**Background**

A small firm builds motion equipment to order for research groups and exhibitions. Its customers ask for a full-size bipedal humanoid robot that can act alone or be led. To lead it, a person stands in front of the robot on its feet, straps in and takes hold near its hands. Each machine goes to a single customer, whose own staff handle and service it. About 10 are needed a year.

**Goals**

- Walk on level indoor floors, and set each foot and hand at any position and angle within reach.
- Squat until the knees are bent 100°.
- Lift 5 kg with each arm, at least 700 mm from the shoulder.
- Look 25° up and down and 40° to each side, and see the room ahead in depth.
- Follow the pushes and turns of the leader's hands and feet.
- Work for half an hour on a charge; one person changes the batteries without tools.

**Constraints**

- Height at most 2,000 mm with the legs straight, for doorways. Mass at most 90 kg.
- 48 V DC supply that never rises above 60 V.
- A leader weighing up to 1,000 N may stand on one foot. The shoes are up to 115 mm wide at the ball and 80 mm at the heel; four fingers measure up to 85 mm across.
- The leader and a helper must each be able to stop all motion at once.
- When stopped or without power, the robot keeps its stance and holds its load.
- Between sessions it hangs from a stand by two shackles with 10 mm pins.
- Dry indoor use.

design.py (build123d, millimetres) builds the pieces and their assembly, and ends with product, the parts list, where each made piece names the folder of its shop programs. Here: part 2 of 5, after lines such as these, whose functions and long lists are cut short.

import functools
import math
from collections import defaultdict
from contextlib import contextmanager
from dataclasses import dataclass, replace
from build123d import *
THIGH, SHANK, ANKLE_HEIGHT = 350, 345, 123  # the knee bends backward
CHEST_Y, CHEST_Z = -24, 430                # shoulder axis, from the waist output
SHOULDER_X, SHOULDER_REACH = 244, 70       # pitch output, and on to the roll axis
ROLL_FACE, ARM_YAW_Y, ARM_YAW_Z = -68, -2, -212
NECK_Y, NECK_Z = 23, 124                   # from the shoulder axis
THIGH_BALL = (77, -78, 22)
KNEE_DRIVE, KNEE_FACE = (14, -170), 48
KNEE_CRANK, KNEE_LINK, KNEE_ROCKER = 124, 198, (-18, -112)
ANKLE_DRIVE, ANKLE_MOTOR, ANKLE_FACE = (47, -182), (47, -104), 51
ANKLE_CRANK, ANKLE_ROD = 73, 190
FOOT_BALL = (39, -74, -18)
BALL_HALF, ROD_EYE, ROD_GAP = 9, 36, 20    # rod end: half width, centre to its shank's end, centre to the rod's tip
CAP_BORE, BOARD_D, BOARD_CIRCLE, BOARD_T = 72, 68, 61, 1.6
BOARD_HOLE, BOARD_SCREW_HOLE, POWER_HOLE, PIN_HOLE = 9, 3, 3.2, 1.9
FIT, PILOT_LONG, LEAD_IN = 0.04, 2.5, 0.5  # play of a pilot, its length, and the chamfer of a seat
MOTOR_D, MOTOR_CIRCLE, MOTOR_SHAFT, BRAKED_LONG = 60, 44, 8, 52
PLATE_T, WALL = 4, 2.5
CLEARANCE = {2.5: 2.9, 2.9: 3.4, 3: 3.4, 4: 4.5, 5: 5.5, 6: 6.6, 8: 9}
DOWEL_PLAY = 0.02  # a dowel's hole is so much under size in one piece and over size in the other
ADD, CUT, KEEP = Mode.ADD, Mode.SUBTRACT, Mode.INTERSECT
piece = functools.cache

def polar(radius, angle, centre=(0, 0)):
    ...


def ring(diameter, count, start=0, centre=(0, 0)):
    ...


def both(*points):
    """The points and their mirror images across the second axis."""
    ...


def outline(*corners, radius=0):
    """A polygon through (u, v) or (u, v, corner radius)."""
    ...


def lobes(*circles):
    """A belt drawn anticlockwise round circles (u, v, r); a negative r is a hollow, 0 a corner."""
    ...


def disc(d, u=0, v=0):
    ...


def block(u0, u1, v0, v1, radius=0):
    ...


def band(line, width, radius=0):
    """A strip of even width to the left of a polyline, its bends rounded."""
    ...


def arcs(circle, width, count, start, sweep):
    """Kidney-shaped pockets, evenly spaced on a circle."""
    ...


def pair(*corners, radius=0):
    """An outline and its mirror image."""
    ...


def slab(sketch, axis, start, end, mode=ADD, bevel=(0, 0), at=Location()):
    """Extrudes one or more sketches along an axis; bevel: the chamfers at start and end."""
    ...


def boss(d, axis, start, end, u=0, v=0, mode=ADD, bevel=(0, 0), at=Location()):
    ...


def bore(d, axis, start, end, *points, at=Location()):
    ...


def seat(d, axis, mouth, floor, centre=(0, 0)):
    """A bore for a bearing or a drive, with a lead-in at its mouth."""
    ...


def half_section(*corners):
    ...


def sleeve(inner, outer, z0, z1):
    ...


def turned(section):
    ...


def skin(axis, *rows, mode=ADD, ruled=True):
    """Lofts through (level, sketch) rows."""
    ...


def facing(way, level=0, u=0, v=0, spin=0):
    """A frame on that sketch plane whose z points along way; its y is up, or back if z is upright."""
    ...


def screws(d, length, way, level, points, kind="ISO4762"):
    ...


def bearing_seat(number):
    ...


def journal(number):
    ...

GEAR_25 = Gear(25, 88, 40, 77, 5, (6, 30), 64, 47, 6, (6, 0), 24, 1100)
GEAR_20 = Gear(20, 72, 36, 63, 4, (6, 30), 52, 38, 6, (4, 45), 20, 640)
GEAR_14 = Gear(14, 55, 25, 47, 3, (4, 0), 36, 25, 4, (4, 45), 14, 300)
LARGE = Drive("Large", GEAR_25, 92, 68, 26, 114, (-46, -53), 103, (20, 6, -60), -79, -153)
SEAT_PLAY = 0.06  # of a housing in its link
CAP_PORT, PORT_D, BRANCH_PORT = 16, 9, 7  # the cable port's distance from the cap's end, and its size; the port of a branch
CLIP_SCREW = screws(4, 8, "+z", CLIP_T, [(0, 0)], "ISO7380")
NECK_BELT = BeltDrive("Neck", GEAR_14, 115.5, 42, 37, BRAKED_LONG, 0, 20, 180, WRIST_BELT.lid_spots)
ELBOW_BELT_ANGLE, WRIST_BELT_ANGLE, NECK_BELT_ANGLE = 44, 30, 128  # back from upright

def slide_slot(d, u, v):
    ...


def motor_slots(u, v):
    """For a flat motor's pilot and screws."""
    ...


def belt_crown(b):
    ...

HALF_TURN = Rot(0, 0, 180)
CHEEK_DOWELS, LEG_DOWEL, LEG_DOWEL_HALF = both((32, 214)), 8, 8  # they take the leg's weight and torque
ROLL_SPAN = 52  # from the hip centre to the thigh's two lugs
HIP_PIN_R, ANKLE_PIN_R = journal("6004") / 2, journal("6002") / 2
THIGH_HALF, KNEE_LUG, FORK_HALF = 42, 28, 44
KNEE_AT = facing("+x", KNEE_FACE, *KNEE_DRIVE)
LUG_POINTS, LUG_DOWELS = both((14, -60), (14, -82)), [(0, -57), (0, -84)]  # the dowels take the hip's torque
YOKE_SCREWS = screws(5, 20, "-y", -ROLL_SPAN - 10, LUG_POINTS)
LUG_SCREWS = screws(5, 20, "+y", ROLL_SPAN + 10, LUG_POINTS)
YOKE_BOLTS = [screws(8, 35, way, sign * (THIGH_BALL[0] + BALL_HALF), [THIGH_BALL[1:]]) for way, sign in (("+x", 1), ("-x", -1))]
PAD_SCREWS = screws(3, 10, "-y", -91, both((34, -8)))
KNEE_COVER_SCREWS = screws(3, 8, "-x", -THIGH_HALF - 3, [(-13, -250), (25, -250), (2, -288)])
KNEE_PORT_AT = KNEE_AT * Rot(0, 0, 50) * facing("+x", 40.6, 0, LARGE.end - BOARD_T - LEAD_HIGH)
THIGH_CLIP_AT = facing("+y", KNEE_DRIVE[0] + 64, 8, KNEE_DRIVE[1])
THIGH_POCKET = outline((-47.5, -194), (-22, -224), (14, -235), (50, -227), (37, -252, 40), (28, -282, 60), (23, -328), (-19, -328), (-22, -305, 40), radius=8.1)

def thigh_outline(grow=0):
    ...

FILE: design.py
@piece
def make_thigh():
    flange = KNEE_FACE + LARGE.flange_z[0]
    with BuildPart() as thigh:
        slab(thigh_outline(), "x", -THIGH_HALF, THIGH_HALF, bevel=(2, 2))
        slab(outline(*both((50, -400), (50, -104), (25, -72, 12), (25, -40))), "y", -70, 90, KEEP)
        for start, end in ((KNEE_LUG, 50), (-50, -KNEE_LUG)):
            bore(92, "x", start, end, (0, -THIGH))
        seat(LARGE.d + SEAT_PLAY, "x", flange, 50, KNEE_DRIVE)
        bore(LARGE.flange_d + 5, "x", -50, flange, KNEE_DRIVE)
        bore(LARGE.flange_d + 5, "x", flange + 12, 50, KNEE_DRIVE)
        slab(THIGH_POCKET, "x", 9 - THIGH_HALF, 50, CUT)
        slab([lobes((-30, -229, 6.1), (-24, -262, 6.1))], "x", -50, 0, CUT)
        slab(outline((-36, -56), (36, -56), (36, -106), (0, -107), (-22, -114), (-45, -136), (-45, -98), (-36, -90), radius=6.1), "x", -50, 50, CUT)
        for sign in (1, -1):
            seat(bearing_seat("6002"), "x", sign * KNEE_LUG, sign * (KNEE_LUG - 9), (0, -THIGH))
        bore(27, "x", -30, 30, (0, -THIGH))
        for fixing in (YOKE_SCREWS, LUG_SCREWS, KNEE_COVER_SCREWS, CLIP_SCREW.moved(THIGH_CLIP_AT)):
            fixing.tap()
        for sign in (1, -1):
            bore(LEG_DOWEL - DOWEL_PLAY, "y", sign * ROLL_SPAN, sign * (ROLL_SPAN - LEG_DOWEL_HALF - 1), *LUG_DOWELS)
        LARGE.flange_screws.moved(KNEE_AT).tap(2)
    return thigh.part


@piece
def make_thigh_inlay():
    """It closes the thigh's pockets."""
    with BuildPart() as inlay:
        slab(lobes((*KNEE_DRIVE, 62), (-42, -198, 7.5), (-18.5, -294, 9), (20, -294, 9), (128, -296, -98)), "x", -1, 1)
        bore(GEAR_25.d + 0.6, "x", -1, 1, KNEE_DRIVE)
    return inlay.part


@piece
def make_thigh_yoke():
    x, y, z = THIGH_BALL
    end = x - BALL_HALF
    with BuildPart() as yoke:
        slab(outline(*both((25, -94, 8), (25, -40, 30), (end, z - 12), (end, z + 5.5), (end - 7, z + 9), (20, z + 12, 30))), "y", -88, -ROLL_SPAN)
        slab(outline(*both((end + 1, -89), (end + 1, -68), (28, -ROLL_SPAN + 1))), "z", -100, 40, KEEP)
        slab(outline((-95, -26), (-88, -26), (-68, -52, 12), (-68, -100), (-95, -100)), "x", -80, 80, CUT)
        seat(bearing_seat("6004"), "y", -ROLL_SPAN, -ROLL_SPAN - 12)
        bore(36, "y", -90, -ROLL_SPAN)
        slab(block(-16, 16, -50, -27, 6.5), "y", -64, -ROLL_SPAN, CUT)
        slab(pair((25, 28), (27, -2), (47, 10), (47, 25), radius=5.1), "y", -82, -ROLL_SPAN, CUT)
        slab(lobes((0, -8, 21), (0, -20, 17)), "y", -90, -70, CUT)  # under the pad
        YOKE_SCREWS.clear(30)
        bore(LEG_DOWEL + DOWEL_PLAY, "y", -ROLL_SPAN, -ROLL_SPAN - LEG_DOWEL_HALF - 1, *LUG_DOWELS)
        for fixing in (*YOKE_BOLTS, PAD_SCREWS):
            fixing.tap()
    return yoke.part


@piece
def make_thigh_lug():
    with BuildPart() as lug:
        slab(outline(*both((25, -92, 8), (25, 25, 24.9))), "y", ROLL_SPAN, ROLL_SPAN + 16, bevel=(0, 1.5))
        seat(bearing_seat("6004"), "y", ROLL_SPAN, ROLL_SPAN + 12)
        bore(34, "y", ROLL_SPAN, 70)
        slab(block(-17, 17, -49, -27, 6.5), "y", ROLL_SPAN, ROLL_SPAN + 12, CUT)
        LUG_SCREWS.clear(7)
        bore(LEG_DOWEL + DOWEL_PLAY, "y", ROLL_SPAN, 70, *LUG_DOWELS)
    return lug.part


def pad_row(scale):
    return Pos(0, -20 * (1 - scale)) * outline(*[(u * scale, v * scale, r * scale) for u, v, r in both((30, -60, 29), (47, -12, 40), (41, 14, 12))])


@piece
def make_thigh_pad():
    with BuildPart() as pad:
        skin("y", (-88, pad_row(1)), (-98, pad_row(0.97)), (-107, pad_row(0.83)), (-112, pad_row(0.55)), ruled=False)
        skin("y", (-88, pad_row(0.66)), (-102, pad_row(0.62)), (-108, pad_row(0.45)), mode=CUT)
        PAD_SCREWS.clear(30)
    return pad.part


@piece
def make_thigh_strip():
    with BuildPart() as strip:
        slab(thigh_outline(3), "x", -11, 11)
        slab(block(-60, -20, -281, -98), "x", -11, 11, KEEP)
        slab(thigh_outline(), "x", -12, 12, CUT)
        slab(block(-2, 2, -160, -112, 1.9), "y", -60, -50, CUT)
    return strip.part


@piece
def make_knee_cover():
    y, z = KNEE_DRIVE
    shape = lambda inset: lobes((2, -280, 17 - inset), (y, z, 41 - inset))
    face = -THIGH_HALF
    with BuildPart() as cover:
        skin("x", (face, shape(0)), (face - 21, shape(0.5)), (face - 25, shape(7)))
        skin("x", (face, lobes((5, -268, 7), (y, z, 38.2))), (face - 20, lobes((5, -268, 7), (y, z, 38))), (face - 22.5, lobes((5, -268, 4), (y, z, 32))), mode=CUT)
        slab([disc(11, s.position.Y, s.position.Z) for s in KNEE_COVER_SCREWS.spots], "x", face - 3, face)
        bore(BRANCH_PORT, "z", -5, 2, at=KNEE_PORT_AT)  # cable port
        KNEE_COVER_SCREWS.clear(30)
    return cover.part


LINK_PIN_D, LINK_HEAD, SHANK_GAP = 12, 17, 11
CRANK_BACK = KNEE_FACE - LINK_HEAD - 0.5


@piece
def make_knee_crank():
    with BuildPart() as crank:
        slab(lobes((0, 0, 38), (0, KNEE_CRANK, 13)), "z", 0, 14, bevel=(0, 3))
        boss(22, "z", -CRANK_BACK, 0, 0, KNEE_CRANK, bevel=(1, 0))
        slab(lobes((0, 50, 17), (0, 96, 9)), "z", 0, 3, CUT)  # shallow, as the overhung pin twists the arm
        GEAR_25.take_output(Location(), 16, 10, 14)
        bore(LINK_PIN_D + 0.02, "z", -40, 20, (0, KNEE_CRANK))
    return crank.part


@piece
def make_knee_link():
    """z is the pins' axis; it runs from the crank along +y."""
    with BuildPart() as link:
        slab(lobes((0, 0, 12), (0, KNEE_LINK, 12)), "z", -8, 8)
        boss(23, "z", -LINK_HEAD, LINK_HEAD, bevel=(1, 1))
        boss(23, "z", 0.5 - SHANK_GAP, SHANK_GAP - 0.5, 0, KNEE_LINK)
        slab([outline((-8 * s, y - 14), (9.5 * s, y), (-8 * s, y + 14), radius=2.6) for y, s in ((37 + 16 * k, (-1) ** k) for k in range(9))], "z", -8, 8, CUT)
        bore(14, "z", -20, 20, (0, 0), (0, KNEE_LINK))
    return link.part


PINS = {"Knee pin": (15, 2 * FORK_HALF, 32), "Crank pin": (LINK_PIN_D, KNEE_FACE + 14 + LINK_HEAD + 0.5, 20), "Link pin": (LINK_PIN_D, 2 * FORK_HALF, 20)}  # d, grip, head


def pin_section(name):
    d, grip, head = PINS[name]
    r, end = d / 2 - 0.005, 0.3 - grip
    middle = [(0, end + 22), (3.75, end + 22), (3.75, 3)] if name == "Knee pin" else [(0, 3)]
    return half_section(*middle, (head / 2 - 1, 3), (head / 2, 2), (head / 2, 0), (r, 0), (r, end + 1), (r - 0.6, end), (3, end), (3, end + 13), (0, end + 13))


@piece
def make_pin(name):
    with BuildPart() as pin:
        revolve(pin_section(name), Axis.Z)
        if name == "Knee pin":
            bore(4.5, "z", 0, 3, *ring(22, 8))
            slab(outline(*ring(9.3, 6), radius=1.6), "z", -1, 3, CUT)
    return pin.part


SPACER_SECTION = sleeve(15.2, 20, 9 - KNEE_LUG, KNEE_LUG - 9)  # a pin's cap clamps two inner rings against it
PIN_CAP_SECTION = half_section((3.3, 0), (16, 0), (16, 2), (15, 3), (3.3, 3))

# ================================================================ shank: the origin is the knee
ANKLE_AT = facing("+x", ANKLE_FACE, *ANKLE_DRIVE)
ANKLE_SPAN = ANKLE_MOTOR[1] - ANKLE_DRIVE[1]
ANKLE_MOTOR_X, BEAM_HALF = SHANK_GAP + PLATE_T, 22
SHANK_R = (27, 43, 36)  # of a side, round the knee, the reducer and the motor
BRIDGE_BACK, BRIDGE_TOP, BRIDGE_R, BEAM_TOP = 32, -47, 4, -200
GUARD_T, GUARD_PLAY = 5, 0.2
ANKLE_CASE_SCREWS = GEAR_20.back_screws(45, PLATE_T)
ANKLE_MOTOR_SCREWS = screws(4, 10, "-x", SHANK_GAP, ring(MOTOR_CIRCLE, 4, 0, ANKLE_MOTOR))
SHANK_DOWELS, SHANK_DOWEL, SHANK_DOWEL_HALF = [polar(44.5, a, ANKLE_DRIVE) for a in (238.5, 285.5)], 6, 20  # through the beam into both sides
STOP_ANGLE, STOP_LUG_D, CRANK_Z = 247.1, 12, (6, 14)  # the crank's arm meets this lug with the toes fully down
ANKLE_STOP = polar(51, STOP_ANGLE, ANKLE_DRIVE)
SHANK_CLIP_AT = facing("+y", 68, 0, -256)
SHANK_SCREWS = screws(5, 16, "+x", SHANK_GAP + 7, [polar(46, a, ANKLE_DRIVE) for a in (215, 262, 309)] + [(-4, -56), (22, -56)])
ANKLE_BOARD, CRANK_CAP_D, CRANK_CAP_T = (27, -276), 52, 1.5
ANKLE_BOARD_SCREWS = screws(2.5, 16, "+x", 9 + BOARD_T + 10, ring(BOARD_CIRCLE, 3, 90, ANKLE_BOARD))  # through the lid's posts and the driver
SHANK_LID_AT = facing("+x", BEAM_HALF, *ANKLE_BOARD)
ANKLE_BOLT = screws(8, 30, "-z", FOOT_BALL[0] - BALL_HALF - ANKLE_FACE, [(0, ANKLE_CRANK)], "ISO7380")


@piece
def make_shank_side():
    pockets = [outline((-10, -67), (30, -67), (14, -84, 20), (9, -104, 30), (14, -125, 20), (32, -143), (3, -166), (1, -124, 20), (1, -100, 20), (-8, -85, 20), radius=4.1),
               outline((62, -142), (81, -120), (84, -163), radius=4.1), outline((33, -48), (46, -48), (58, -69), (33, -65), radius=4.1)]
    with BuildPart() as side:
        slab(lobes((0, 0, SHANK_R[0]), (-14, -50, 8), (-25, -82, -9), (*KNEE_ROCKER, 14), (-14, -137, -9), (*polar(46, 215, ANKLE_DRIVE), 10), (*ANKLE_STOP, STOP_LUG_D / 2 + 0.5), (*polar(46, 262, ANKLE_DRIVE), 10),
                   (*polar(46, 309, ANKLE_DRIVE), 10), (*ANKLE_DRIVE, SHANK_R[1]), (*ANKLE_MOTOR, SHANK_R[2])), "x", SHANK_GAP, FORK_HALF)
        boss(82, "x", FORK_HALF - 2, ANKLE_FACE + 5, *ANKLE_DRIVE)
        slab(lobes((*ANKLE_STOP, STOP_LUG_D / 2), (*polar(36, STOP_ANGLE, ANKLE_DRIVE), STOP_LUG_D / 2)), "x", FORK_HALF, ANKLE_FACE + 5)
        fillet([e for e in side.edges().filter_by(Axis.X) if e.center().X > FORK_HALF and 9 < math.dist((e.center().Y, e.center().Z), ANKLE_STOP) < 14], 3.1)
        boss(STOP_LUG_D, "x", ANKLE_FACE, ANKLE_FACE + CRANK_Z[1] - 3, *ANKLE_STOP)
        slab(block(-50, 90, -44, 40), "x", 0, KNEE_LUG + 2, CUT)
        boss(20, "x", KNEE_LUG, KNEE_LUG + 2)
        bore(6.4, "x", 0, 50, *[(-4.5 + 0.5 * k, -144 - 9 * k) for k in range(7)])
        seat(GEAR_20.d + FIT, "x", SHANK_GAP, ANKLE_FACE - 2, ANKLE_DRIVE)
        slab(pockets, "x", 0, FORK_HALF - 4, CUT)
        slab(outline((-18, -16), (26, -16), (37, -36), (-17, -36), radius=6.1), "x", 0, FORK_HALF - 5, CUT)
        bore(GEAR_20.out_d + 2, "x", 0, 60, ANKLE_DRIVE)
        slab(slide_slot(MOTOR_D + 4, *ANKLE_MOTOR), "x", ANKLE_MOTOR_X, 60, CUT)
        slab(motor_slots(*ANKLE_MOTOR), "x", 0, ANKLE_MOTOR_X, CUT)
        bore(15.02, "x", 0, 60)
        bore(LINK_PIN_D + 0.02, "x", 0, 60, KNEE_ROCKER)
        bore(SHANK_DOWEL + DOWEL_PLAY, "x", 0, SHANK_DOWEL_HALF + 1, *SHANK_DOWELS)
        ANKLE_CASE_SCREWS.moved(ANKLE_AT).tap()
        SHANK_SCREWS.clear(40)
    return side.part


@piece
def make_ankle_plate():
    """Behind an ankle's reducer; it holds the input shaft's bearing"""
    back = -GEAR_20.long
    with BuildPart() as plate:
        boss(GEAR_20.d - 0.6, "z", back - PLATE_T, back)
        bore(bearing_seat("F6702"), "z", back - PLATE_T, back)
        ANKLE_CASE_SCREWS.clear()
    return plate.part


@piece
def make_shank_bridge():
    with BuildPart() as bridge:
        slab(block(-14, BRIDGE_BACK, -65, BRIDGE_TOP, BRIDGE_R), "x", -SHANK_GAP, SHANK_GAP)
        SHANK_SCREWS.tap(20)
    return bridge.part


@piece
def make_bridge_strip():
    with BuildPart() as strip:
        slab(block(0.5 - SHANK_GAP, SHANK_GAP - 0.5, -59, -50, 1), "y", -16, -14)
    return strip.part


@piece
def make_shank_beam():
    with BuildPart() as beam:
        slab(outline((-3, BEAM_TOP, 3), (-FORK_HALF, -318, 20), (-FORK_HALF, -370), (-KNEE_LUG - 2, -370), (-KNEE_LUG - 2, -316, 7), (KNEE_LUG + 2, -316, 7), (KNEE_LUG + 2, -370), (FORK_HALF, -370),
                     (FORK_HALF, -322, 20), (68, -296, 30), (68, -244, 12), (88, -222, 6), (84, BEAM_TOP)), "x", -BEAM_HALF, BEAM_HALF)
        slab(outline(*both((BEAM_HALF, -SHANK - BEAM_HALF, BEAM_HALF - 0.1), (BEAM_HALF, -190))), "y", -60, 100, KEEP)
        bore(76, "x", -30, 30, ANKLE_DRIVE)
        for sign in (1, -1):
            bore(116, "x", sign * SHANK_GAP, sign * 30, ANKLE_DRIVE)
            slab(block(77, 95, -240, -220), "x", sign * SHANK_GAP, sign * 30, CUT)  # the recess ends on a land
            bore(BOARD_D + 2, "x", sign * 9, sign * 30, ANKLE_BOARD)
            slab(block(50, 80, ANKLE_BOARD[1] + 5, ANKLE_BOARD[1] + 13), "x", sign * 12.5, sign * 30, CUT)  # cable way
        bore(53, "x", -30, 30, ANKLE_BOARD)
        slab([Pos(*ANKLE_BOARD) * kidney for kidney in arcs(52, 13, 3, 30, 72)], "x", -30, 30, CUT)  # room for the drivers' pins
        bore(15.02, "y", -60, 60, (0, -SHANK))
        slab(block(-10.5, 10.5, ANKLE_BOARD[1] - 13, ANKLE_BOARD[1] + 13, 3.1), "y", 40, 90, CUT)  # cable way, wider than the web between the drivers
        SHANK_SCREWS.tap(20)
        bore(SHANK_DOWEL - DOWEL_PLAY, "x", -30, 30, *SHANK_DOWELS)
        CLIP_SCREW.moved(SHANK_CLIP_AT).tap()
        for turn in (Location(), Pos(0, 2 * ANKLE_BOARD[0], 0) * HALF_TURN):
            ANKLE_BOARD_SCREWS.moved(turn).tap()
    return beam.part


@piece
def make_shank_lid():
    """Over an ankle driver; z = 0 on the beam's side."""
    posts = ring(BOARD_CIRCLE, 3, 90)
    with BuildPart() as lid:
        boss(BOARD_D + 5, "z", 0.3, 2.5, bevel=(0, 1.5))
        boss(BOARD_D + 1.4, "z", -3, 0.3)
        bore(BOARD_D - 2, "z", -3, 0.5)
        slab([disc(8, *p) for p in posts], "z", -3, 0.5)
        slab([disc(6, *p) for p in posts], "z", 9 + BOARD_T - BEAM_HALF, 0)
        ANKLE_BOARD_SCREWS.moved(SHANK_LID_AT.inverse()).clear(5)
    return lid.part


@piece
def make_shank_strip():
    with BuildPart() as strip:
        slab(block(-5, -1, -199, -128), "x", -SHANK_GAP, SHANK_GAP)
    return strip.part


def shank_rear(inset=0):
    return lobes((0, 0, SHANK_R[0] - inset), (*ANKLE_DRIVE, SHANK_R[1] - inset), (*ANKLE_MOTOR, SHANK_R[2] - inset))


@piece
def make_shank_guard():
    """It closes the back of the shank from bridge to beam, and keeps fingers and the knee's cable loop off the belts"""
    half, top = SHANK_GAP - GUARD_PLAY, BRIDGE_TOP - BRIDGE_R
    with BuildPart() as guard:
        slab(shank_rear() - (shank_rear(GUARD_T) & block(0, 100, BEAM_TOP, top - GUARD_T)), "x", -half, half)
        slab(outline((BRIDGE_BACK, top), (BRIDGE_BACK, top - GUARD_T), (ANKLE_DRIVE[0], top - GUARD_T), (ANKLE_DRIVE[0], BEAM_TOP), (100, BEAM_TOP), (100, top)), "x", -half, half, KEEP)
    return guard.part


@piece
def make_ankle_crank():
    low, top = CRANK_Z
    with BuildPart() as crank:
        slab(lobes((0, 0, 33), (0, ANKLE_CRANK, 11)), "z", low, top, bevel=(0, 3))
        boss(GEAR_20.out_d, "z", 0, low)
        boss(16, "z", FOOT_BALL[0] + BALL_HALF - ANKLE_FACE, low, 0, ANKLE_CRANK, bevel=(1.5, 0))
        bore(CRANK_CAP_D + 0.4, "z", top - CRANK_CAP_T, top)
        GEAR_20.take_output(Location(), 14, 10, 0)
        bore(24, "z", 4, top)
        ANKLE_BOLT.tap(10)
    return crank.part


@piece
def make_crank_cap():
    with BuildPart() as cap:
        boss(CRANK_CAP_D, "z", 0, CRANK_CAP_T)
        bore(3.4, "z", 0, CRANK_CAP_T, *ring(42, 16))
    return cap.part


ANKLE_CROSS_SECTION = half_section((0, -51), (7, -51), (ANKLE_PIN_R, -50), (ANKLE_PIN_R, -42), (10, -42), (10, -20), (35, -20), (35, 20), (10, 20), (10, 42), (ANKLE_PIN_R, 42), (ANKLE_PIN_R, 50), (7, 51), (0, 51))


@piece
def make_ankle_cross():
    """z is the pitch axis, y the roll axis."""
    with BuildPart() as cross:
        revolve(ANKLE_CROSS_SECTION, Axis.Z)
        slab(block(-20, 20, -KNEE_LUG, KNEE_LUG), "z", -60, 60, KEEP)
        for sign in (1, -1):
            seat(bearing_seat("6002"), "y", sign * KNEE_LUG, sign * (KNEE_LUG - 9))
        bore(27, "y", -30, 30)
    return cross.part


# ================================================================ foot: the origin is the ankle centre
SOLE_T, FOOT_TOP, BRACKET_X = 5, -100, (42, 56)
SENSOR_Y, SENSOR_TOP, PEDAL_TOP, PEDAL_HALF, STRAP_YS = -238, -72, -63, 58, (-155, -323)
STRAP_HALVES, STRAP_LUG = (PEDAL_HALF, 68), 8  # the toe lugs pass a sole 120 wide
FOOT_LOW = SOLE_T - ANKLE_HEIGHT
FOOT_CORNERS = both((42, -323, 20), (72, -282, 30), (72, -130, 60), (63, -70, 60), (63, 160, 40), (50, 195, 22))
BRACKET_SCREWS = screws(6, 25, "-z", FOOT_LOW + 7, both((49, -40), (49, 40)))
POST_SCREWS = screws(6, 25, "-z", FOOT_LOW + 7, both((21, FOOT_BALL[1] - 20), (21, FOOT_BALL[1] + 6)))
SENSOR_SCREWS = screws(5, 20, "-z", FOOT_LOW + 6, ring(62, 4, 45, (0, SENSOR_Y)))
PEDAL_SCREWS = screws(5, 12, "+z", PEDAL_TOP - 5.5, ring(58, 6, 30, (0, SENSOR_Y)))
POST_BOLTS = [screws(8, 30, way, sign * (FOOT_BALL[0] + BALL_HALF), [FOOT_BALL[1:]], "ISO7380") for way, sign in (("+x", 1), ("-x", -1))]
ANKLE_COVER_SCREWS = screws(3, 10, "+x", BRACKET_X[1] + 3, both((22, -44)))
STRAP_Z, RELEASE_D, RELEASE_RING = PEDAL_TOP + 9, 5, 10
TOE_SCREWS = [screws(5, 10, way, sign * (STRAP_HALVES[1] + 3), [(STRAP_YS[1], STRAP_Z)], "ISO7380") for way, sign in (("+x", 1), ("-x", -1))]
HEEL_SCREW = screws(5, 16, "-x", -PEDAL_HALF - 3, [(STRAP_YS[0], STRAP_Z)], "ISO7380")
RELEASE_AT = Pos(PEDAL_HALF + 3, STRAP_YS[0], STRAP_Z)  # the ankle strap's outer pivot is a pull pin
RING_AT = Pos(8, 0, 0) * Rot(0, 70, 0) * Pos(RELEASE_RING, 0, 0)
TAG_AT = Pos((RING_AT * Pos(0, -RELEASE_RING, 0)).position) * Rot(0, 0, -156) * Rot(-20, 0, 0)
FOOT_HOLES = [(72, range(-265, -140, 40)), (63, range(-50, 160, 40))]


@piece
def make_foot_plate():
    pockets = [*pair((2, 52), (58, 52), (58, 158), (46, 189), (2, 189), radius=8.5), outline(*both((39, -58), (39, -31), (58, -31), (58, 31), (39, 31), (39, 47)), radius=8.1), disc(42, 0, SENSOR_Y),
               *pair((2, -204), (67, -204), (67, -132), (58, -52), (40, -52), (33, -104), (2, -104), radius=8.1),
               *pair((31, -270), (67, -270), (67, -208), (31, -208), radius=8.5), outline(*both((39, -318), (68, -274)), radius=8.5)]
    with BuildPart() as plate:
        slab(outline(*FOOT_CORNERS), "z", FOOT_LOW, FOOT_TOP, bevel=(0, 2.5))
        slab(pockets, "z", FOOT_LOW, FOOT_TOP - 3, CUT)
        slab([block(x - 2.2, x + 2.2, y0, y1, 2.1) for x0, y0, y1 in ((62, -262, -150), (40, 70, 135)) for x in (x0, -x0)], "z", FOOT_TOP - 3.5, FOOT_TOP, CUT)
        for x, ys in FOOT_HOLES:
            for sign in (1, -1):
                bore(4.5, "x", sign * (x - 2.5), sign * (x + 1), *[(y, FOOT_LOW + 6) for y in ys])
        for fixing in (BRACKET_SCREWS, POST_SCREWS, SENSOR_SCREWS):
            fixing.clear(8)
    return plate.part


@piece
def make_sole():
    with BuildPart() as sole:
        slab(outline(*FOOT_CORNERS), "z", -ANKLE_HEIGHT, FOOT_LOW)
        bore(11, "z", -ANKLE_HEIGHT, FOOT_LOW, *[(s.position.X, s.position.Y) for f in (BRACKET_SCREWS, POST_SCREWS, SENSOR_SCREWS) for s in f.spots])  # the foot's screws come out through it
    return sole.part


@piece
def make_ankle_bracket():
    with BuildPart() as bracket:
        slab(lobes((-52, FOOT_TOP, 0), (52, FOOT_TOP, 0), (46, FOOT_TOP + 16, 6), (0, 0, 25), (-46, FOOT_TOP + 16, 6)), "x", *BRACKET_X)
        slab(outline((-39, -88), (39, -88), (0, -19), radius=7), "x", *BRACKET_X, CUT)
        seat(bearing_seat("6002"), "x", BRACKET_X[0], BRACKET_X[0] + 9)
        bore(27, "x", *BRACKET_X)
        BRACKET_SCREWS.tap()
        ANKLE_COVER_SCREWS.tap(8)
    return bracket.part


def ankle_cover_row(inset):
    return lobes((-14, -40, 36 - inset), (14, -40, 36 - inset), (0, -4, 40 - inset))


@piece
def make_ankle_cover():
    x = BRACKET_X[1]
    with BuildPart() as cover:
        skin("x", (x, ankle_cover_row(0)), (x + 11, ankle_cover_row(1.5)), (x + 23, ankle_cover_row(9)), (x + 31, ankle_cover_row(26)), ruled=False)
        skin("x", (x, ankle_cover_row(3)), (x + 11, ankle_cover_row(4.5)), (x + 21, ankle_cover_row(11.5)), (x + 28, ankle_cover_row(28)), mode=CUT)
        slab([disc(11, s.position.Y, s.position.Z) for s in ANKLE_COVER_SCREWS.spots], "x", x, x + 27.5)
        ANKLE_COVER_SCREWS.clear(35)
    return cover.part


@piece
def make_rod_post():
    x, y, z = FOOT_BALL
    with BuildPart() as post:
        slab(lobes((y - 29, FOOT_TOP, 0), (y + 14, FOOT_TOP, 0), (y, z, 10)), "x", BALL_HALF - x, x - BALL_HALF, bevel=(2, 2))
        slab(block(-15, 15, FOOT_TOP + 7, z - 14, 7), "y", y - 40, y + 30, CUT)
        for fixing in (POST_SCREWS, *POST_BOLTS):
            fixing.tap()
    return post.part


@piece
def make_foot_sensor():
    with BuildPart() as sensor:
        boss(84, "z", FOOT_TOP, SENSOR_TOP, 0, SENSOR_Y, bevel=(1, 1))
        SENSOR_SCREWS.tap()
        PEDAL_SCREWS.tap()
    return sensor.part


@piece
def make_pedal():
    heel, toe = STRAP_YS
    with BuildPart() as pedal:
        slab(outline(*both((40, -360, 14), (STRAP_HALVES[1], toe - 20, 8), (STRAP_HALVES[1], toe + 20, 10), (PEDAL_HALF, toe + 34, 10), (PEDAL_HALF, -134, 14), (38, -113, 14))), "z", SENSOR_TOP, PEDAL_TOP)
        for y, half in zip(STRAP_YS, STRAP_HALVES):
            for sign in (1, -1):
                slab(outline((y - 14, PEDAL_TOP), (y + 14, PEDAL_TOP), (y + 14, PEDAL_TOP + 18, 9), (y - 14, PEDAL_TOP + 18, 9)), "x", sign * (half - STRAP_LUG), sign * half)
        slab(disc(100, 0, SENSOR_Y) - disc(91, 0, SENSOR_Y), "z", PEDAL_TOP - 1.5, PEDAL_TOP, CUT)
        slab([block(-47, 47, -192, -124, 8.5), block(-52, 52, -346, -284, 8.5)], "z", SENSOR_TOP, PEDAL_TOP - 6, CUT)
        bore(36, "z", PEDAL_TOP - 4, PEDAL_TOP, (0, SENSOR_Y))
        PEDAL_SCREWS.clear(6)
        bore(RELEASE_D + 0.1, "x", -70, 70, (heel, STRAP_Z))
        for fixing in TOE_SCREWS:
            fixing.tap()
    return pedal.part


@piece
def make_pedal_pad():
    with BuildPart() as pad:
        slab(block(-48, 48, -21, 21, 3), "z", 0, 3)
    return pad.part


@piece
def make_strap(w, height, tail=0):
    """A padded ratchet strap; its two pivots lie on the x axis."""
    buckle = Pos(6, 0, height - w + 6) * Rot(0, -38, 0) * Pos(-6, 0, 0)
    arch = lambda grow, foot: outline(*both((w + grow, foot), (w + grow, height + grow, min(w - 6, height - 20) + grow)))
    with BuildPart() as strap:
        slab(arch(3, -10), "y", -11, 11)
        slab(arch(2, max(height - 62, 16)), "y", -25, 25)
        slab(arch(0, -11), "y", -30, 30, CUT)
        slab(arch(0.5, max(height - 60, 17)) - arch(-8, 0), "y", -24, 24)
        slab(block(-9, 9, -20, 20, 3), "x", w - 2, w + 16, at=buckle, bevel=(0, 3))
        if tail:
            slab(block(-8, 8, 0, tail, 5), "x", w + 9, w + 11.5, at=buckle)
            slab([block(-6, 6, z, z + 2) for z in range(26, tail - 6, 5)], "x", w + 10.7, w + 12, CUT, at=buckle)
        bore(6, "x", -w - 5, w + 5)
    return strap.part


@piece
def make_release_pin():
    """Along x, with its head outside x = 0; a sprung ball behind the lug keeps it in."""
    grip = STRAP_LUG + 3
    with BuildPart() as pin:
        boss(RELEASE_D - 0.04, "x", -grip - 5, 0, bevel=(0.8, 0))
        boss(8, "x", 0, 11, bevel=(0, 1))
        with Locations((-grip - 1.3, 0, RELEASE_D / 2 - 0.75)):
            Sphere(1.2)
        add(Solid.make_torus(RELEASE_RING, 0.8).moved(RING_AT))
    return pin.part


@piece
def make_tag():
    with BuildPart() as tag:
        slab(outline(*both((4, -4), (12, 14), (12, 145)), radius=2), "z", -0.75, 0.75)
        bore(2.8, "z", -1, 1)
    return tag.part


# ================================================================ torso: the origin lies on the shoulder axis
SIDE_X, EAR_X, CAGE_D, TORSO_BACK = (66, 72), 56, 122, 118
CHEST_LINE = [(-58, -72), (-27, -135), (-27, -280), (-49, -360), (-49, -398), (-43, -415)]
BACK_LINE = [(TORSO_BACK, -415), (TORSO_BACK, -30), (59, 8)]
WAIST_DRIVE_AT = facing("-z", -CHEST_Z, 0, -CHEST_Y)
MOUNT_TOP = -CHEST_Z - LARGE.flange_z[0]
SHOULDER_AT = facing("+x", SHOULDER_X, spin=90)
CAGE_LONG = SHOULDER_X + LARGE.flange_z[1] - SIDE_X[1]
CAGE_AT = facing("+x", SIDE_X[1])
CAGE_SCREWS = screws(4, 20, "-x", EAR_X + 4.5, ring(113, 6, 0))
BLOCK_SCREWS = screws(5, 25, "+x", SIDE_X[1], ring(78, 4, 45))
MOUNT_SCREWS = screws(5, 16, "+x", SIDE_X[1], [(y, z) for y in (-26, -15, -4, 52, 63, 74) for z in (MOUNT_TOP - 7, MOUNT_TOP - 24)], "ISO7380")
TRAY_Y, TRAY_Z = (58, 64), (-268, -84)
TRAY_SCREWS = screws(3, 12, "+x", SIDE_X[1] - 3.2, [(sum(TRAY_Y) / 2, z) for z in (TRAY_Z[0] + 14, TRAY_Z[1] - 14)])
CHEST_SCREWS = screws(2.9, 13, "+x", SIDE_X[1], [(-39, -96), (-20, -205), (-36, -340)], "TAPPING")
BACK_SCREWS = screws(2.9, 13, "+x", SIDE_X[1], [(TORSO_BACK - 7, z) for z in (-50, -205, -400)], "TAPPING")
BOX_AT, BOX_HALF, BOX_OUT = Pos(SIDE_X[1], 49, -208), (56, 106), 100
LATCH_POINTS = [(y, z) for y in (-BOX_HALF[0] - 6.5, BOX_HALF[0] + 6.5) for z in (-74, 66)]
LATCH_FOOT, LATCH_LEDGE, EAR_T = 7, 3, 6.5  # the box drops in behind four hooks

LATCH_SCREWS = screws(2.5, 12, "+x", LATCH_FOOT, [(y, z + dz) for y, z in LATCH_POINTS for dz in (-9.2, -3.8)])
THUMB_AT, THUMB_LUG = (0, BOX_HALF[1] + 9), 4
BATTERY_LID, LID_X = (50, 101.5), (3, 5)
BATTERY_LID_SCREWS = screws(2.9, 9.5, "-x", LID_X[0], both((43, -98.4), (43, 98.4)), "TAPPING")
PACK_PORT_AT, SOCKET_AT = facing("+z", BOX_HALF[1], 46, 0), facing("+x", SIDE_X[1], 19, -80)
SOCKET_SCREWS = screws(2.5, 8, "+z", 2.5, both((12.5, 0)))
CONTACTOR_AT = facing("-x", SIDE_X[0], 95, -358)
CONTACTOR_SCREWS = screws(4, 10, "+z", 4, [(0, -23), (0, 23)])
RESISTOR_AT, RESISTOR_SCREWS = facing("+y", TRAY_Y[1], 47, -126), screws(3, 8, "+z", 3, [(-11, -20), (11, 20)])
HOIST_EYE = (170, -8)  # for a hoist and for the stand; a shackle passes behind the neck's belt cases
POWER_BOARD, POWER_AT = (116, 150), facing("-y", TRAY_Y[0] - 6, 0, sum(TRAY_Z) / 2)
POWER_POINTS = both((53, -70), (53, 0), (53, 70))
POWER_PADS = {"battery": (44, -14), "leg": (37, -64), "arm": (36, 42), "waist": (0, -11), "neck": (10, 56), "pan": (0, 40), "stop": (-8, 54), "switch": (-20, 53),
              "computer": (-29, 64), "contactor": (13, -52), "coil": (19, -11), "resistor": (38, 58), "thermal": (30, 60)}
POWER_SCREWS = screws(3, 12, "+z", BOARD_T, POWER_POINTS).moved(POWER_AT)
COMPUTER_AT, IMU_AT = facing("+y", TRAY_Y[1], 0, -205), facing("+y", TRAY_Y[1], 0, -120)
COMPUTER_SCREWS = screws(3, 8, "+z", 3, both((42, -46), (42, 46)))
IMU_SCREWS = screws(3, 8, "+z", 3, both((24, 0)))
STOP_AT, SWITCH_AT = (facing("+y", TORSO_BACK, x, -62) for x in (0, -38))
NECK_BASE_TOP, BLOCK_TOP, LEG_PORT = -56, 56, (100, -322)
NECK_WAY, USB_WAY = 18, 14  # they pass a moulded USB-C plug beside the other leads
NECK_BASE_SCREWS = screws(4, 16, "+z", BLOCK_TOP + 7.5, both((21, 1), (21, 34)))


@piece
def make_torso_side():
    front, (y, z) = [(y + 1, z, 12) for y, z in CHEST_LINE[:-1]], HOIST_EYE
    with BuildPart() as side:
        slab(outline((-63, 63, 62.9), (-63, -60, 20), *front[1:], (-43, -415, 4), (TORSO_BACK, -415, 8), (TORSO_BACK, -30, 20), (63, 8, 8), (63, 63, 50)), "x", *SIDE_X)
        slab(lobes((y, z, 13), (y - 82, z - 32, 30)), "x", *SIDE_X)
        bore(11, "x", *SIDE_X, HOIST_EYE)
        bore(66, "x", *SIDE_X)
        slab([block(-2, 54, -304, -110, 12), block(68, 102, -304, -110, 12)], "x", *SIDE_X, CUT)
        bore(PORT_D, "x", *SIDE_X, LEG_PORT)
        slab(block(-8.3, 8.3, -4.5, 4.5, 1), "z", -7, 1, CUT, at=SOCKET_AT)
        for fixing in (CAGE_SCREWS, BLOCK_SCREWS, MOUNT_SCREWS, CHEST_SCREWS, BACK_SCREWS):
            fixing.clear()
        TRAY_SCREWS.clear(4)
        for fixing in (LATCH_SCREWS.moved(BOX_AT), SOCKET_SCREWS.moved(SOCKET_AT), CONTACTOR_SCREWS.moved(CONTACTOR_AT)):
            fixing.tap()
        bore(4, "x", -7, 0, THUMB_AT, at=BOX_AT)
    return side.part


@piece
def make_shoulder_ear():
    with BuildPart() as ear:
        slab(lobes((0, 0, 64), (-46, 50, 9), (0, 0, 64), (-54, -66, 4), (54, -66, 4)), "x", EAR_X, SIDE_X[0], bevel=(1, 0))
        bore(66, "x", EAR_X, SIDE_X[0])
        slab(arcs(88, 14, 4, 0, 44), "x", EAR_X + 3, SIDE_X[0], CUT)
        bore(6.6, "x", EAR_X, SIDE_X[0], (-47, 51))
        CAGE_SCREWS.clear(5)
        BLOCK_SCREWS.clear()
    return ear.part


@piece
def make_shoulder_block():
    with BuildPart() as part:
        slab(outline((-58, -72), (58, -72), (58, BLOCK_TOP, 14), (-58, BLOCK_TOP, 46)), "x", -30, 30, bevel=(1, 1))
        boss(92, "x", -EAR_X, EAR_X)
        bore(68, "x", -EAR_X, EAR_X)
        for sign in (1, -1):
            slab(arcs(70, 14, 4, 0, 44), "x", sign * 30, sign * EAR_X, CUT)  # between the screws
        slab(block(-26, 26, -53, 53, 10.5), "z", -72, 24, CUT)  # cable way
        slab(block(-26, 26, -33, 53, 10.5), "z", 0, 33, CUT)
        bore(NECK_WAY, "z", 0, BLOCK_TOP, (0, 16))
        NECK_BASE_SCREWS.tap()
        for turn in (Location(), HALF_TURN):
            BLOCK_SCREWS.moved(turn).tap()
    return part.part


CAGE_SECTION = half_section((52.5, 0), (CAGE_D / 2, 0), (CAGE_D / 2, CAGE_LONG - 1.5), (CAGE_D / 2 - 1.5, CAGE_LONG), (LARGE.d / 2 + 0.6, CAGE_LONG),
                            ((LARGE.d + SEAT_PLAY) / 2, CAGE_LONG - 0.6), ((LARGE.d + SEAT_PLAY) / 2, CAGE_LONG - 15), (56, CAGE_LONG - 15), (56, 14), (52.5, 14))


@piece
def make_shoulder_cage():
    with BuildPart() as cage:
        revolve(CAGE_SECTION, Axis.Z)
        slab(block(-48, 48, 15, 103, 26), "x", -70, 70, CUT)
        CAGE_SCREWS.moved(CAGE_AT.inverse()).tap()
        LARGE.front_screws.moved(CAGE_AT.inverse() * SHOULDER_AT).tap(2)
    return cage.part


@piece
def make_waist_mount():
    y = -CHEST_Y
    with BuildPart() as mount:
        slab(block(-SIDE_X[0], SIDE_X[0], y - 58, y + 58, 2), "z", -415, MOUNT_TOP)
        boss(106, "z", 2 - CHEST_Z, -415, 0, y, bevel=(3, 0))
        seat(LARGE.d + SEAT_PLAY, "z", MOUNT_TOP, -CHEST_Z, (0, y))
        bore(98, "z", -CHEST_Z, MOUNT_TOP - 13, (0, y))
        LARGE.flange_screws.moved(WAIST_DRIVE_AT).tap()
        for turn in (Location(), Pos(0, 2 * y, 0) * HALF_TURN):
            MOUNT_SCREWS.moved(turn).tap()
    return mount.part


@piece
def make_tray():
    with BuildPart() as tray:
        slab(block(-SIDE_X[0], SIDE_X[0], *TRAY_Z, 1), "y", *TRAY_Y)
        slab([block(-34, 34, -245, -140, 10), block(-46, 46, -98, -70, 6), block(-34, 34, -280, -255, 6)], "y", *TRAY_Y, CUT)
        for fixing in (POWER_SCREWS, COMPUTER_SCREWS.moved(COMPUTER_AT), IMU_SCREWS.moved(IMU_AT), RESISTOR_SCREWS.moved(RESISTOR_AT)):
            fixing.tap(4)
        for turn in (Location(), Pos(0, sum(TRAY_Y), 0) * HALF_TURN):
            TRAY_SCREWS.moved(turn).tap()
    return tray.part


def cover_bosses(fixing):
    inner = SIDE_X[0] - 0.1
    points = [(s.position.Y, s.position.Z) for s in fixing.spots]
    for sign in (1, -1):
        slab([disc(9.5, *p) for p in points], "x", sign * (inner - 12), sign * inner)
        bore(2.3, "x", sign * (inner - 10), sign * inner, *points)


@piece
def make_chest_cover():
    inner = SIDE_X[0] - 0.3
    with BuildPart() as cover:
        slab(band([(-57.3, -73.5), *CHEST_LINE[1:]], 3, 14), "x", -inner, inner)
        for start, end in ((30.5, EAR_X - 0.5), (0.5 - EAR_X, -30.5)):
            slab(band([(-45.5, -20), (-55, -46), (-57.2, -74.5)], 3, 20), "x", start, end)
        slab(lobes((-40, -384, 5), (40, -384, 5)), "y", -50.5, -48, bevel=(1.4, 0))
        cover_bosses(CHEST_SCREWS)
    return cover.part


@piece
def make_back_cover():
    inner = SIDE_X[0] - 0.3
    with BuildPart() as cover:
        slab(band([(83, -415), *BACK_LINE[:2], (66, 3.5)], 3, 12), "x", -inner, inner)
        cover_bosses(BACK_SCREWS)
        bore(22.4, "z", -5, 5, at=STOP_AT)
        bore(16.3, "z", -5, 5, at=SWITCH_AT)
        bore(10, "z", -30, 10, (9, 83))  # the neck's cable
        slab([block(-40, 40, z - 2, z + 2, 1.9) for z in (*range(-260, -150, 12), *range(-380, -320, 12))], "y", TORSO_BACK - 4, TORSO_BACK, CUT)
    return cover.part


PACK, PACK_PAD = (66, 92, 190), 3


@piece
def make_battery_box():
    (half, high), (y, z), pack = BOX_HALF, THUMB_AT, LID_X[1] + PACK_PAD + PACK[0]
    shape = lambda inset, start: outline(*[(x, v * sign, r) for sign in (-1, 1) for x, v, r in
                                           [(start, half - inset, 0), (70 - inset / 3, half - inset, 3), (90 - inset * 0.7, 45 - inset * 0.7, 3), (BOX_OUT - inset, 28 - inset / 3, 3)][::-sign]])
    with BuildPart() as case:
        skin("z", (-high, shape(3, 0)), (3 - high, shape(0, 0)), (high - 10, shape(0, 0)), (high, shape(6, 0)))
        slab(shape(WALL, 8), "z", -PACK[2] / 2 - 0.3, PACK[2] / 2 + 0.3, CUT)
        slab(shape(17, 8), "z", 3 - high, high - 3, CUT)
        for level in (-55, 55):
            slab(shape(2, 7), "z", level, level + 3)
        slab(block(-PACK[1] / 2 - 0.3, PACK[1] / 2 + 0.3, -PACK[2] / 2 - 0.3, PACK[2] / 2 + 0.3), "x", 0, pack + 0.2, CUT)
        slab(block(-BATTERY_LID[0] - 0.2, BATTERY_LID[0] + 0.2, -BATTERY_LID[1] - 0.2, BATTERY_LID[1] + 0.2, 5.2), "x", 0, LID_X[1], CUT)
        for u, v in LATCH_POINTS:
            slab(outline((0, v + LATCH_LEDGE), (EAR_T - 1.5, v + LATCH_LEDGE), (EAR_T, v + LATCH_LEDGE + 1.5), (EAR_T, v + 15, 1), (0, v + 15)), "y", u - 7.5, u + 7.5)
        slab(lobes((y, z, 8), (y - 12, high - 2, 1), (y + 12, high - 2, 1)), "x", 0, THUMB_LUG)
        bore(4.5, "x", 0, THUMB_LUG, THUMB_AT)
        bore(PORT_D, "z", -4, 1, at=PACK_PORT_AT)
        BATTERY_LID_SCREWS.tap()
    return case.part


@piece
def make_battery_lid():
    """It keeps the pack in its box"""
    with BuildPart() as lid:
        slab(block(-BATTERY_LID[0], BATTERY_LID[0], -BATTERY_LID[1], BATTERY_LID[1], 5), "x", *LID_X)
        bore(3.2, "x", *LID_X, *[(s.position.Y, s.position.Z) for s in BATTERY_LID_SCREWS.spots])
    return lid.part


@piece
def make_battery_pad():
    """Between lid and pack"""
    with BuildPart() as pad:
        slab(block(-PACK[1] / 2, PACK[1] / 2, -PACK[2] / 2, PACK[2] / 2, 4), "x", -PACK_PAD / 2, PACK_PAD / 2)
    return pad.part


@piece
def make_battery_pack():
    with BuildPart() as pack:
        slab(block(-PACK[1] / 2, PACK[1] / 2, -PACK[2] / 2, PACK[2] / 2, 4), "x", 0, PACK[0])
    return pack.part


@piece
def make_latch():
    """A hook on the side plate; z points out and y up."""
    slot = EAR_T + 0.2
    with BuildPart() as latch:
        slab(outline((-12, 0), (LATCH_LEDGE, 0), (LATCH_LEDGE, slot, 1.6), (10, slot), (11, slot + 1), (11, 12), (-1, 12), (-1, LATCH_FOOT), (-12, LATCH_FOOT)), "x", -5, 5)
        bore(CLEARANCE[2.5], "z", 0, LATCH_FOOT, *[(0, s.position.Z - LATCH_POINTS[0][1]) for s in LATCH_SCREWS.spots[:2]])
    return latch.part


@piece
def make_thumb_screw():
    return turned(half_section((0, -10), (2, -10), (2, 0), (4, 0), (4, 6), (8, 6), (8, 9.5), (0, 9.5)))


@piece
def make_battery_socket():
    """An XT60 panel socket; its flange lies on z = 0."""
    with BuildPart() as socket:
        slab(block(-17, 17, -8, 8, 4), "z", 0, 2.5)
        slab(block(-8.1, 8.1, -4.3, 4.3, 1), "z", -13, 0)
        slab(block(-6.9, 6.9, -3.2, 3.2, 1), "z", -5, 2.5, CUT)
        SOCKET_SCREWS.clear()
    return socket.part


@piece
def make_battery_plug():
    with BuildPart() as plug:
        slab(block(-6.92, 6.92, -3.22, 3.22, 1), "z", -4.5, 2.5, bevel=(0.5, 0))
        slab(block(-7.8, 7.8, -4.1, 4.1, 1.5), "z", 2.5, 20, bevel=(0, 1))
    return plug.part


@piece
def make_contactor():
    """Its flange lies on z = 0."""
    with BuildPart() as contactor:
        slab(block(-7, 7, -28, 28, 6), "z", 0, 4)
        boss(38, "z", 0, 50, bevel=(0, 2))
        slab([disc(8, 0, y) for y in (-9, 9)], "z", 50, 56)
        CONTACTOR_SCREWS.clear()
    return contactor.part


@piece
def make_power_board():
    with BuildPart() as board:
        slab(block(-POWER_BOARD[0] / 2, POWER_BOARD[0] / 2, -POWER_BOARD[1] / 2, POWER_BOARD[1] / 2), "z", 0, BOARD_T)
        bore(POWER_HOLE, "z", 0, BOARD_T, *POWER_POINTS)
        bore(3, "z", 0, BOARD_T, *both(*[(POWER_PADS["leg"][0] + u, POWER_PADS["leg"][1] - 3.2) for u in (-10.9, 10.9)]))  # for the leg sockets' pegs
    return board.part


@piece
def make_boxed_unit(wide, long, high, fixing):
    """A bought unit in a case with a 3 mm flange."""
    xs, ys = zip(*[(s.position.X, s.position.Y) for s in fixing.spots])
    with BuildPart() as unit:
        slab(block(min(-wide / 2, min(xs) - 4), max(wide / 2, max(xs) + 4), min(-long / 2, min(ys) - 4), max(long / 2, max(ys) + 4), 3), "z", 0, 3)
        slab(block(-wide / 2, wide / 2, -long / 2, long / 2, 3), "z", 3, high)
        fixing.clear()
    return unit.part


@piece
def make_thermal_switch():
    with BuildPart() as switch:
        slab(block(-3.5, 3.5, -10, 10, 1), "z", 0, 4)
    return switch.part


@piece
def make_stop_button():
    return turned(half_section((0, -34), (11, -34), (11, 0), (15, 0), (15, 4), (9, 4), (9, 12), (20, 12), (20, 22, 6), (0, 24)))


@piece
def make_main_switch():
    return turned(half_section((0, -24), (8, -24), (8, 0), (9, 0), (9, 1.5), (6, 1.5), (6, 3), (0, 3)))


# ================================================================ neck and head: the origin is where the neck's axes cross
NECK_CHEEK_X, NECK_R, NECK_FACE = (36, 47), 33, 41
NECK_LOW = BLOCK_TOP - NECK_Z
NECK_AT = facing("-x", NECK_FACE)
NECK_BELT_AT = facing("-x", NECK_FACE, spin=NECK_BELT_ANGLE)
NECK_CHEEK_SCREWS = screws(4, 16, "+x", NECK_CHEEK_X[1] - 4.5, [(-18, NECK_LOW + 6), (2, NECK_LOW + 6)])
NECK_COVER_SCREWS = screws(3, 10, "-x", -NECK_CHEEK_X[1] - 4, [(-22, 19), (14, -36)])
PAN_SCREWS = screws(3, 10, "+z", NECK_R + 4, ring(58, 4, 45))
PAN_FACE, BAR_Z, BAR_HALF, BAR_HIGH, BAR_FRONT, BAR_DEEP, SWEEP = 48, 77, 252, 50, -53, 42, 10
BAR_LOW, BAR_BACK = BAR_Z - BAR_HIGH / 2, -17.5
HEAD_SCREWS = screws(3, 16, "+z", PAN_FACE + 10.5, ring(22, 4, 45))
WING_AT = Pos(0, BAR_FRONT, BAR_Z) * Rot(0, 0, -SWEEP)
CAMERA_X, CAMERA_LONG, CAMERA_HIGH, CAMERA_SUNK = 157, 176, 39, 38
CAMERA_AT, CAMERA_EYE = WING_AT * Pos(CAMERA_X, 0, 0), 12
CAMERA_SCREWS = screws(3, 8, "+y", BAR_DEEP, both((48, 0)))
WIDE_CAMERA_AT, WIDE_CAMERA_SCREWS = facing("-y", BAR_BACK - 5, 0, BAR_Z), screws(3, 10, "-z", -5, both((11, 0)))
SHELL_SCREWS = screws(3, 10, "+y", BAR_BACK + 3, both((31, BAR_Z + 6)))
UPPER_FIN = (BAR_Z + 23, [(22, -8), (84, -8), (96, 30), (34, 42)]), (186, [(106, 40), (128, 38), (134, 76), (112, 78)])
LOWER_FIN = (BAR_LOW, [(120, -66), (168, -70), (170, -10), (66, 4)]), (-27, [(194, -22), (206, -23), (208, -8), (194, -6)])
FIN_PEGS, LIGHT_D, LIGHT_LONG = {UPPER_FIN[0][0]: (60, 14), LOWER_FIN[0][0]: (125, -16)}, 5, 76


@piece
def make_neck_base():
    with BuildPart() as base:
        slab(block(-NECK_CHEEK_X[0], NECK_CHEEK_X[0], -35, 19, 2), "z", NECK_LOW, NECK_BASE_TOP)
        slab(block(-NECK_CHEEK_X[0], NECK_CHEEK_X[0], -33, -27), "z", NECK_BASE_TOP, -38)
        slab(block(-32, 32, NECK_BASE_TOP + 3, -45, 3.1), "y", -34, -26, CUT)
        bore(NECK_WAY, "z", NECK_LOW, 0, (0, 16 - NECK_Y))
        NECK_BASE_SCREWS.moved(Pos(0, -NECK_Y, -NECK_Z)).clear(6)
        for turn in (Location(), Pos(0, -16, 0) * HALF_TURN):
            NECK_CHEEK_SCREWS.moved(turn).tap()
    return base.part


def neck_cheek_outline():
    return lobes((-35, NECK_LOW, 0), (19, NECK_LOW, 0), (0, 0, 31.5))


@piece
def make_neck_drive_cheek():
    with BuildPart() as cheek:
        slab(neck_cheek_outline(), "x", *NECK_CHEEK_X, bevel=(0, 1))
        boss(GEAR_14.d + 1, "x", NECK_CHEEK_X[0] - 1.5, NECK_CHEEK_X[0])  # it takes the screws' tips
        seat(GEAR_14.d + FIT, "x", NECK_CHEEK_X[1], NECK_FACE + 2)
        bore(GEAR_14.out_d + 2, "x", 0, 60)
        NECK_BELT.case_screws.moved(NECK_BELT_AT).tap()
        NECK_CHEEK_SCREWS.clear(6)
    return cheek.part


@piece
def make_neck_idle_cheek():
    with BuildPart() as cheek:
        slab(neck_cheek_outline(), "x", -NECK_CHEEK_X[1], -NECK_CHEEK_X[0], bevel=(1, 0))
        seat(bearing_seat("6808"), "x", -NECK_CHEEK_X[0], -NECK_CHEEK_X[0] - 7)
        bore(48, "x", -60, 0)
        NECK_CHEEK_SCREWS.moved(Pos(0, -16, 0) * HALF_TURN).clear(6)
        NECK_COVER_SCREWS.tap(6)
    return cheek.part


@piece
def make_neck_side_cover():
    """The twin of the neck's belt case, over the idle bearing."""
    b, at = NECK_BELT, facing("+x", -NECK_FACE, spin=-NECK_BELT_ANGLE)
    face, floor = NECK_FACE - NECK_CHEEK_X[1], b.pulley_z - 2
    with BuildPart() as hollow:
        skin("z", (face, b.outline()), *belt_crown(b))
        skin("z", (face - 4, b.outline(WALL)), (floor + 3, b.outline(WALL)), (floor, b.outline(5)), mode=CUT)
        bore(40, "z", face - 5, face)
    with BuildPart() as cover:
        add(hollow.part.moved(at))
        NECK_COVER_SCREWS.clear(50)
    return cover.part


@piece
def make_neck_block():
    with BuildPart() as part:
        slab(outline((-NECK_R, NECK_R, 3), (-NECK_R, -NECK_R, NECK_R - 0.1), (NECK_R, -NECK_R, NECK_R - 0.1), (NECK_R, NECK_R, 3)), "x", -NECK_R, NECK_R, bevel=(1, 1))
        boss(GEAR_14.out_d, "x", NECK_R, NECK_FACE)
        boss(44, "x", -NECK_CHEEK_X[0], -NECK_R)
        boss(journal("6808"), "x", -NECK_CHEEK_X[0] - 7, -NECK_R, bevel=(0.6, 0))
        slab([block(-14, 14, z, z + 4, 1.5) for z in (1, 9)], "y", -NECK_R - 2, -NECK_R, bevel=(1, 0))
        slab(block(-1.1, 1.1, -12, NECK_R + 1), "y", -NECK_R - 3, 1 - NECK_R, CUT)
        bore(34, "x", -60, 24)
        bore(41, "z", -20, NECK_R)
        slab(block(-9, 9, -20, 20, 6.1), "z", -NECK_R, 0, CUT)  # cable way
        GEAR_14.take_output(NECK_AT, 25, 0, 20)
        PAN_SCREWS.tap()
    return part.part


@piece
def make_pan_case():
    with BuildPart() as case:
        boss(40, "z", -14, NECK_R)
        slab(block(-26, 26, -26, 26, 5), "z", NECK_R, NECK_R + 4)
        boss(44, "z", NECK_R + 4, PAN_FACE - 2)  # its brake
        bore(30.1, "z", NECK_R - 6, PAN_FACE - 2)
        bore(USB_WAY, "z", -14, NECK_R)
        PAN_SCREWS.clear()
    return case.part


@piece
def make_pan_output():
    with BuildPart() as output:
        boss(30, "z", NECK_R - 5.9, PAN_FACE)
        bore(USB_WAY, "z", 0, PAN_FACE)
        HEAD_SCREWS.tap()
    return output.part


POST_SECTION = half_section((USB_WAY / 2, PAN_FACE + 1), (USB_WAY / 2 + 1, PAN_FACE), (19, PAN_FACE), (20, PAN_FACE + 1), (20, BAR_LOW), (USB_WAY / 2 + 1, BAR_LOW), (USB_WAY / 2, BAR_LOW - 1))


@piece
def make_neck_post():
    with BuildPart() as post:
        revolve(POST_SECTION, Axis.Z)
        HEAD_SCREWS.clear()
    return post.part


def wing(x, depth=0):
    """A point of the plan, so far behind the bar's front."""
    return x, BAR_FRONT - abs(x) * math.tan(math.radians(SWEEP)) + depth / math.cos(math.radians(SWEEP))


def camera_outline(grow=0):
    half = (CAMERA_LONG - CAMERA_HIGH) / 2
    return lobes((-half, 0, CAMERA_HIGH / 2 + grow), (half, 0, CAMERA_HIGH / 2 + grow))


def wing_cutouts():
    with BuildPart() as tool:
        slab(camera_outline(1), "y", -6, CAMERA_SUNK)
        slab([disc(3.4, s.position.X, 0) for s in CAMERA_SCREWS.spots] + [disc(USB_WAY, -20, 0)], "y", 0, BAR_DEEP + 1)
    return tool.part.moved(CAMERA_AT)


@piece
def make_head_bar():
    r = BAR_HIGH / 2
    plan = [(*wing(0), 260), wing(BAR_HALF + 1), wing(BAR_HALF + 1, BAR_DEEP), (40.5, BAR_BACK)]
    with BuildPart() as bar:
        slab(outline(*both(*plan)), "z", BAR_LOW, BAR_Z + r)
        slab(lobes((r - BAR_HALF, BAR_Z, r + 0.001), (BAR_HALF - r, BAR_Z, r + 0.001)), "y", -120, 40, KEEP)
        slab(outline(*both((22, BAR_BACK - 1), (22, 22, 16))), "z", BAR_LOW, BAR_LOW + 10)
        add([wing_cutouts(), wing_cutouts().mirror(Plane.YZ)], mode=CUT)
        bore(36, "y", -70, BAR_BACK - 5, (0, BAR_Z))
        bore(41.5, "y", -70, BAR_BACK - 37, (0, BAR_Z))
        bore(USB_WAY, "y", -70, BAR_BACK, (0, BAR_Z))
        slab(pair((23, BAR_Z - 21), (62, BAR_Z - 21), (62, BAR_Z + 21), (36, BAR_Z + 21), (36, BAR_Z, 3), (23, BAR_Z), radius=8.1), "y", BAR_FRONT - 3, 0, CUT)
        bore(USB_WAY, "z", BAR_LOW, BAR_LOW + 10)
        HEAD_SCREWS.clear(5)
        WIDE_CAMERA_SCREWS.moved(WIDE_CAMERA_AT).clear()
        SHELL_SCREWS.tap()
    return bar.part


@piece
def make_depth_camera():
    with BuildPart() as camera:
        slab(camera_outline(), "y", -4, CAMERA_SUNK, bevel=(2.5, 0))
        slab(camera_outline(-8), "y", -4, -3, CUT)
        CAMERA_SCREWS.tap()
    return camera.part


@piece
def make_camera_window():
    with BuildPart() as window:
        slab(camera_outline(-8.05), "y", -4, -3)
        bore(15, "y", -5, 0, (CAMERA_EYE, 0))
    return window.part


@piece
def make_wide_camera():
    with BuildPart() as camera:
        revolve(half_section((0, 0), (17.95, 0), (17.95, 32), (20.5, 32), (20.5, 33.5), (19, 35), (16.5, 35), (16.5, 33), (0, 33)), Axis.Z)
        WIDE_CAMERA_SCREWS.tap()
    return camera.part


def head_plan(inset=0):
    return outline(*both((0, BAR_BACK + 4 * inset / 3), (40.5, BAR_BACK + 4 * inset / 3), wing(176 - inset, BAR_DEEP + 0.2 + inset), (170 - inset, -2 - inset, 6), (84, 46 - inset, 20)))


@piece
def make_head_shell():
    with BuildPart() as shell:
        slab(head_plan(), "z", BAR_LOW, UPPER_FIN[0][0])
        slab(head_plan(2.25), "z", BAR_LOW + WALL, UPPER_FIN[0][0] - WALL, CUT)
        slab(block(-22.5, 22.5, -30, 22.5), "z", BAR_LOW, BAR_Z + 8, CUT)
        slab([block(62, 150, BAR_Z - 12, BAR_Z + 12, 4), block(-150, -62, BAR_Z - 12, BAR_Z + 12, 4)], "y", -50, -16, CUT)
        for z, (x, y) in FIN_PEGS.items():
            bore(10.2, "z", z - 3, z + 3, (x, y), (-x, y))
        SHELL_SCREWS.clear(70)
    return shell.part


def light_frame(fin):
    """Along the fin's inner front edge."""
    (z0, root), (z1, tip) = fin
    a, b = (Vector(*corners[0], z) * 0.8 + Vector(*corners[1], z) * 0.2 for z, corners in fin)
    way = (b - a).normalized()
    return Plane((a + b) / 2 - way * (LIGHT_LONG / 2), z_dir=way).location


@piece
def make_fin(upper):
    fin = UPPER_FIN if upper else LOWER_FIN
    z = fin[0][0]
    with BuildPart() as part:
        skin("z", *[(level, outline(*corners, radius=2)) for level, corners in fin])
        boss(10, "z", z - 2.4 * upper, z + 2.4 * (not upper), *FIN_PEGS[z])
        if upper:
            for share in (0.35, 0.7):
                vent = [Vector(*corners[1], level) * (1 - share) + Vector(*corners[2], level) * share for level, corners in fin]
                bore(7, "z", 28, 80, at=Plane(vent[0], z_dir=vent[1] - vent[0]).location)
        bore(LIGHT_D + 0.1, "z", -0.2, LIGHT_LONG + 0.2, at=light_frame(fin))
    return part.part


@piece
def make_fin_light():
    return turned(half_section((0, 0), (LIGHT_D / 2, 0, 1.5), (LIGHT_D / 2, LIGHT_LONG, 1.5), (0, LIGHT_LONG)))


# ================================================================ shoulder and upper arm: the origin is where pitch and roll cross
PITCH_OUT_AT = facing("+x", -SHOULDER_REACH, spin=-90)
ROLL_AT, ROLL_CASE_AT = facing("-y", ROLL_FACE), facing("-y", ROLL_FACE, spin=90)
ARM_YAW_AT = facing("-z", ARM_YAW_Z, 0, ARM_YAW_Y)
PLATE_FRONT, PLATE_HALF, PLATE_LOW = [(-82, 30), (-82, -62), (-60, -165)], 47, -165
HEXAGON, HEX_PITCH = 14.5, 16.5
INLAY_T, INLAY_SEAT, INLAY_ROWS = 2, 2.9, (-66, -96, -111, -132, -150)
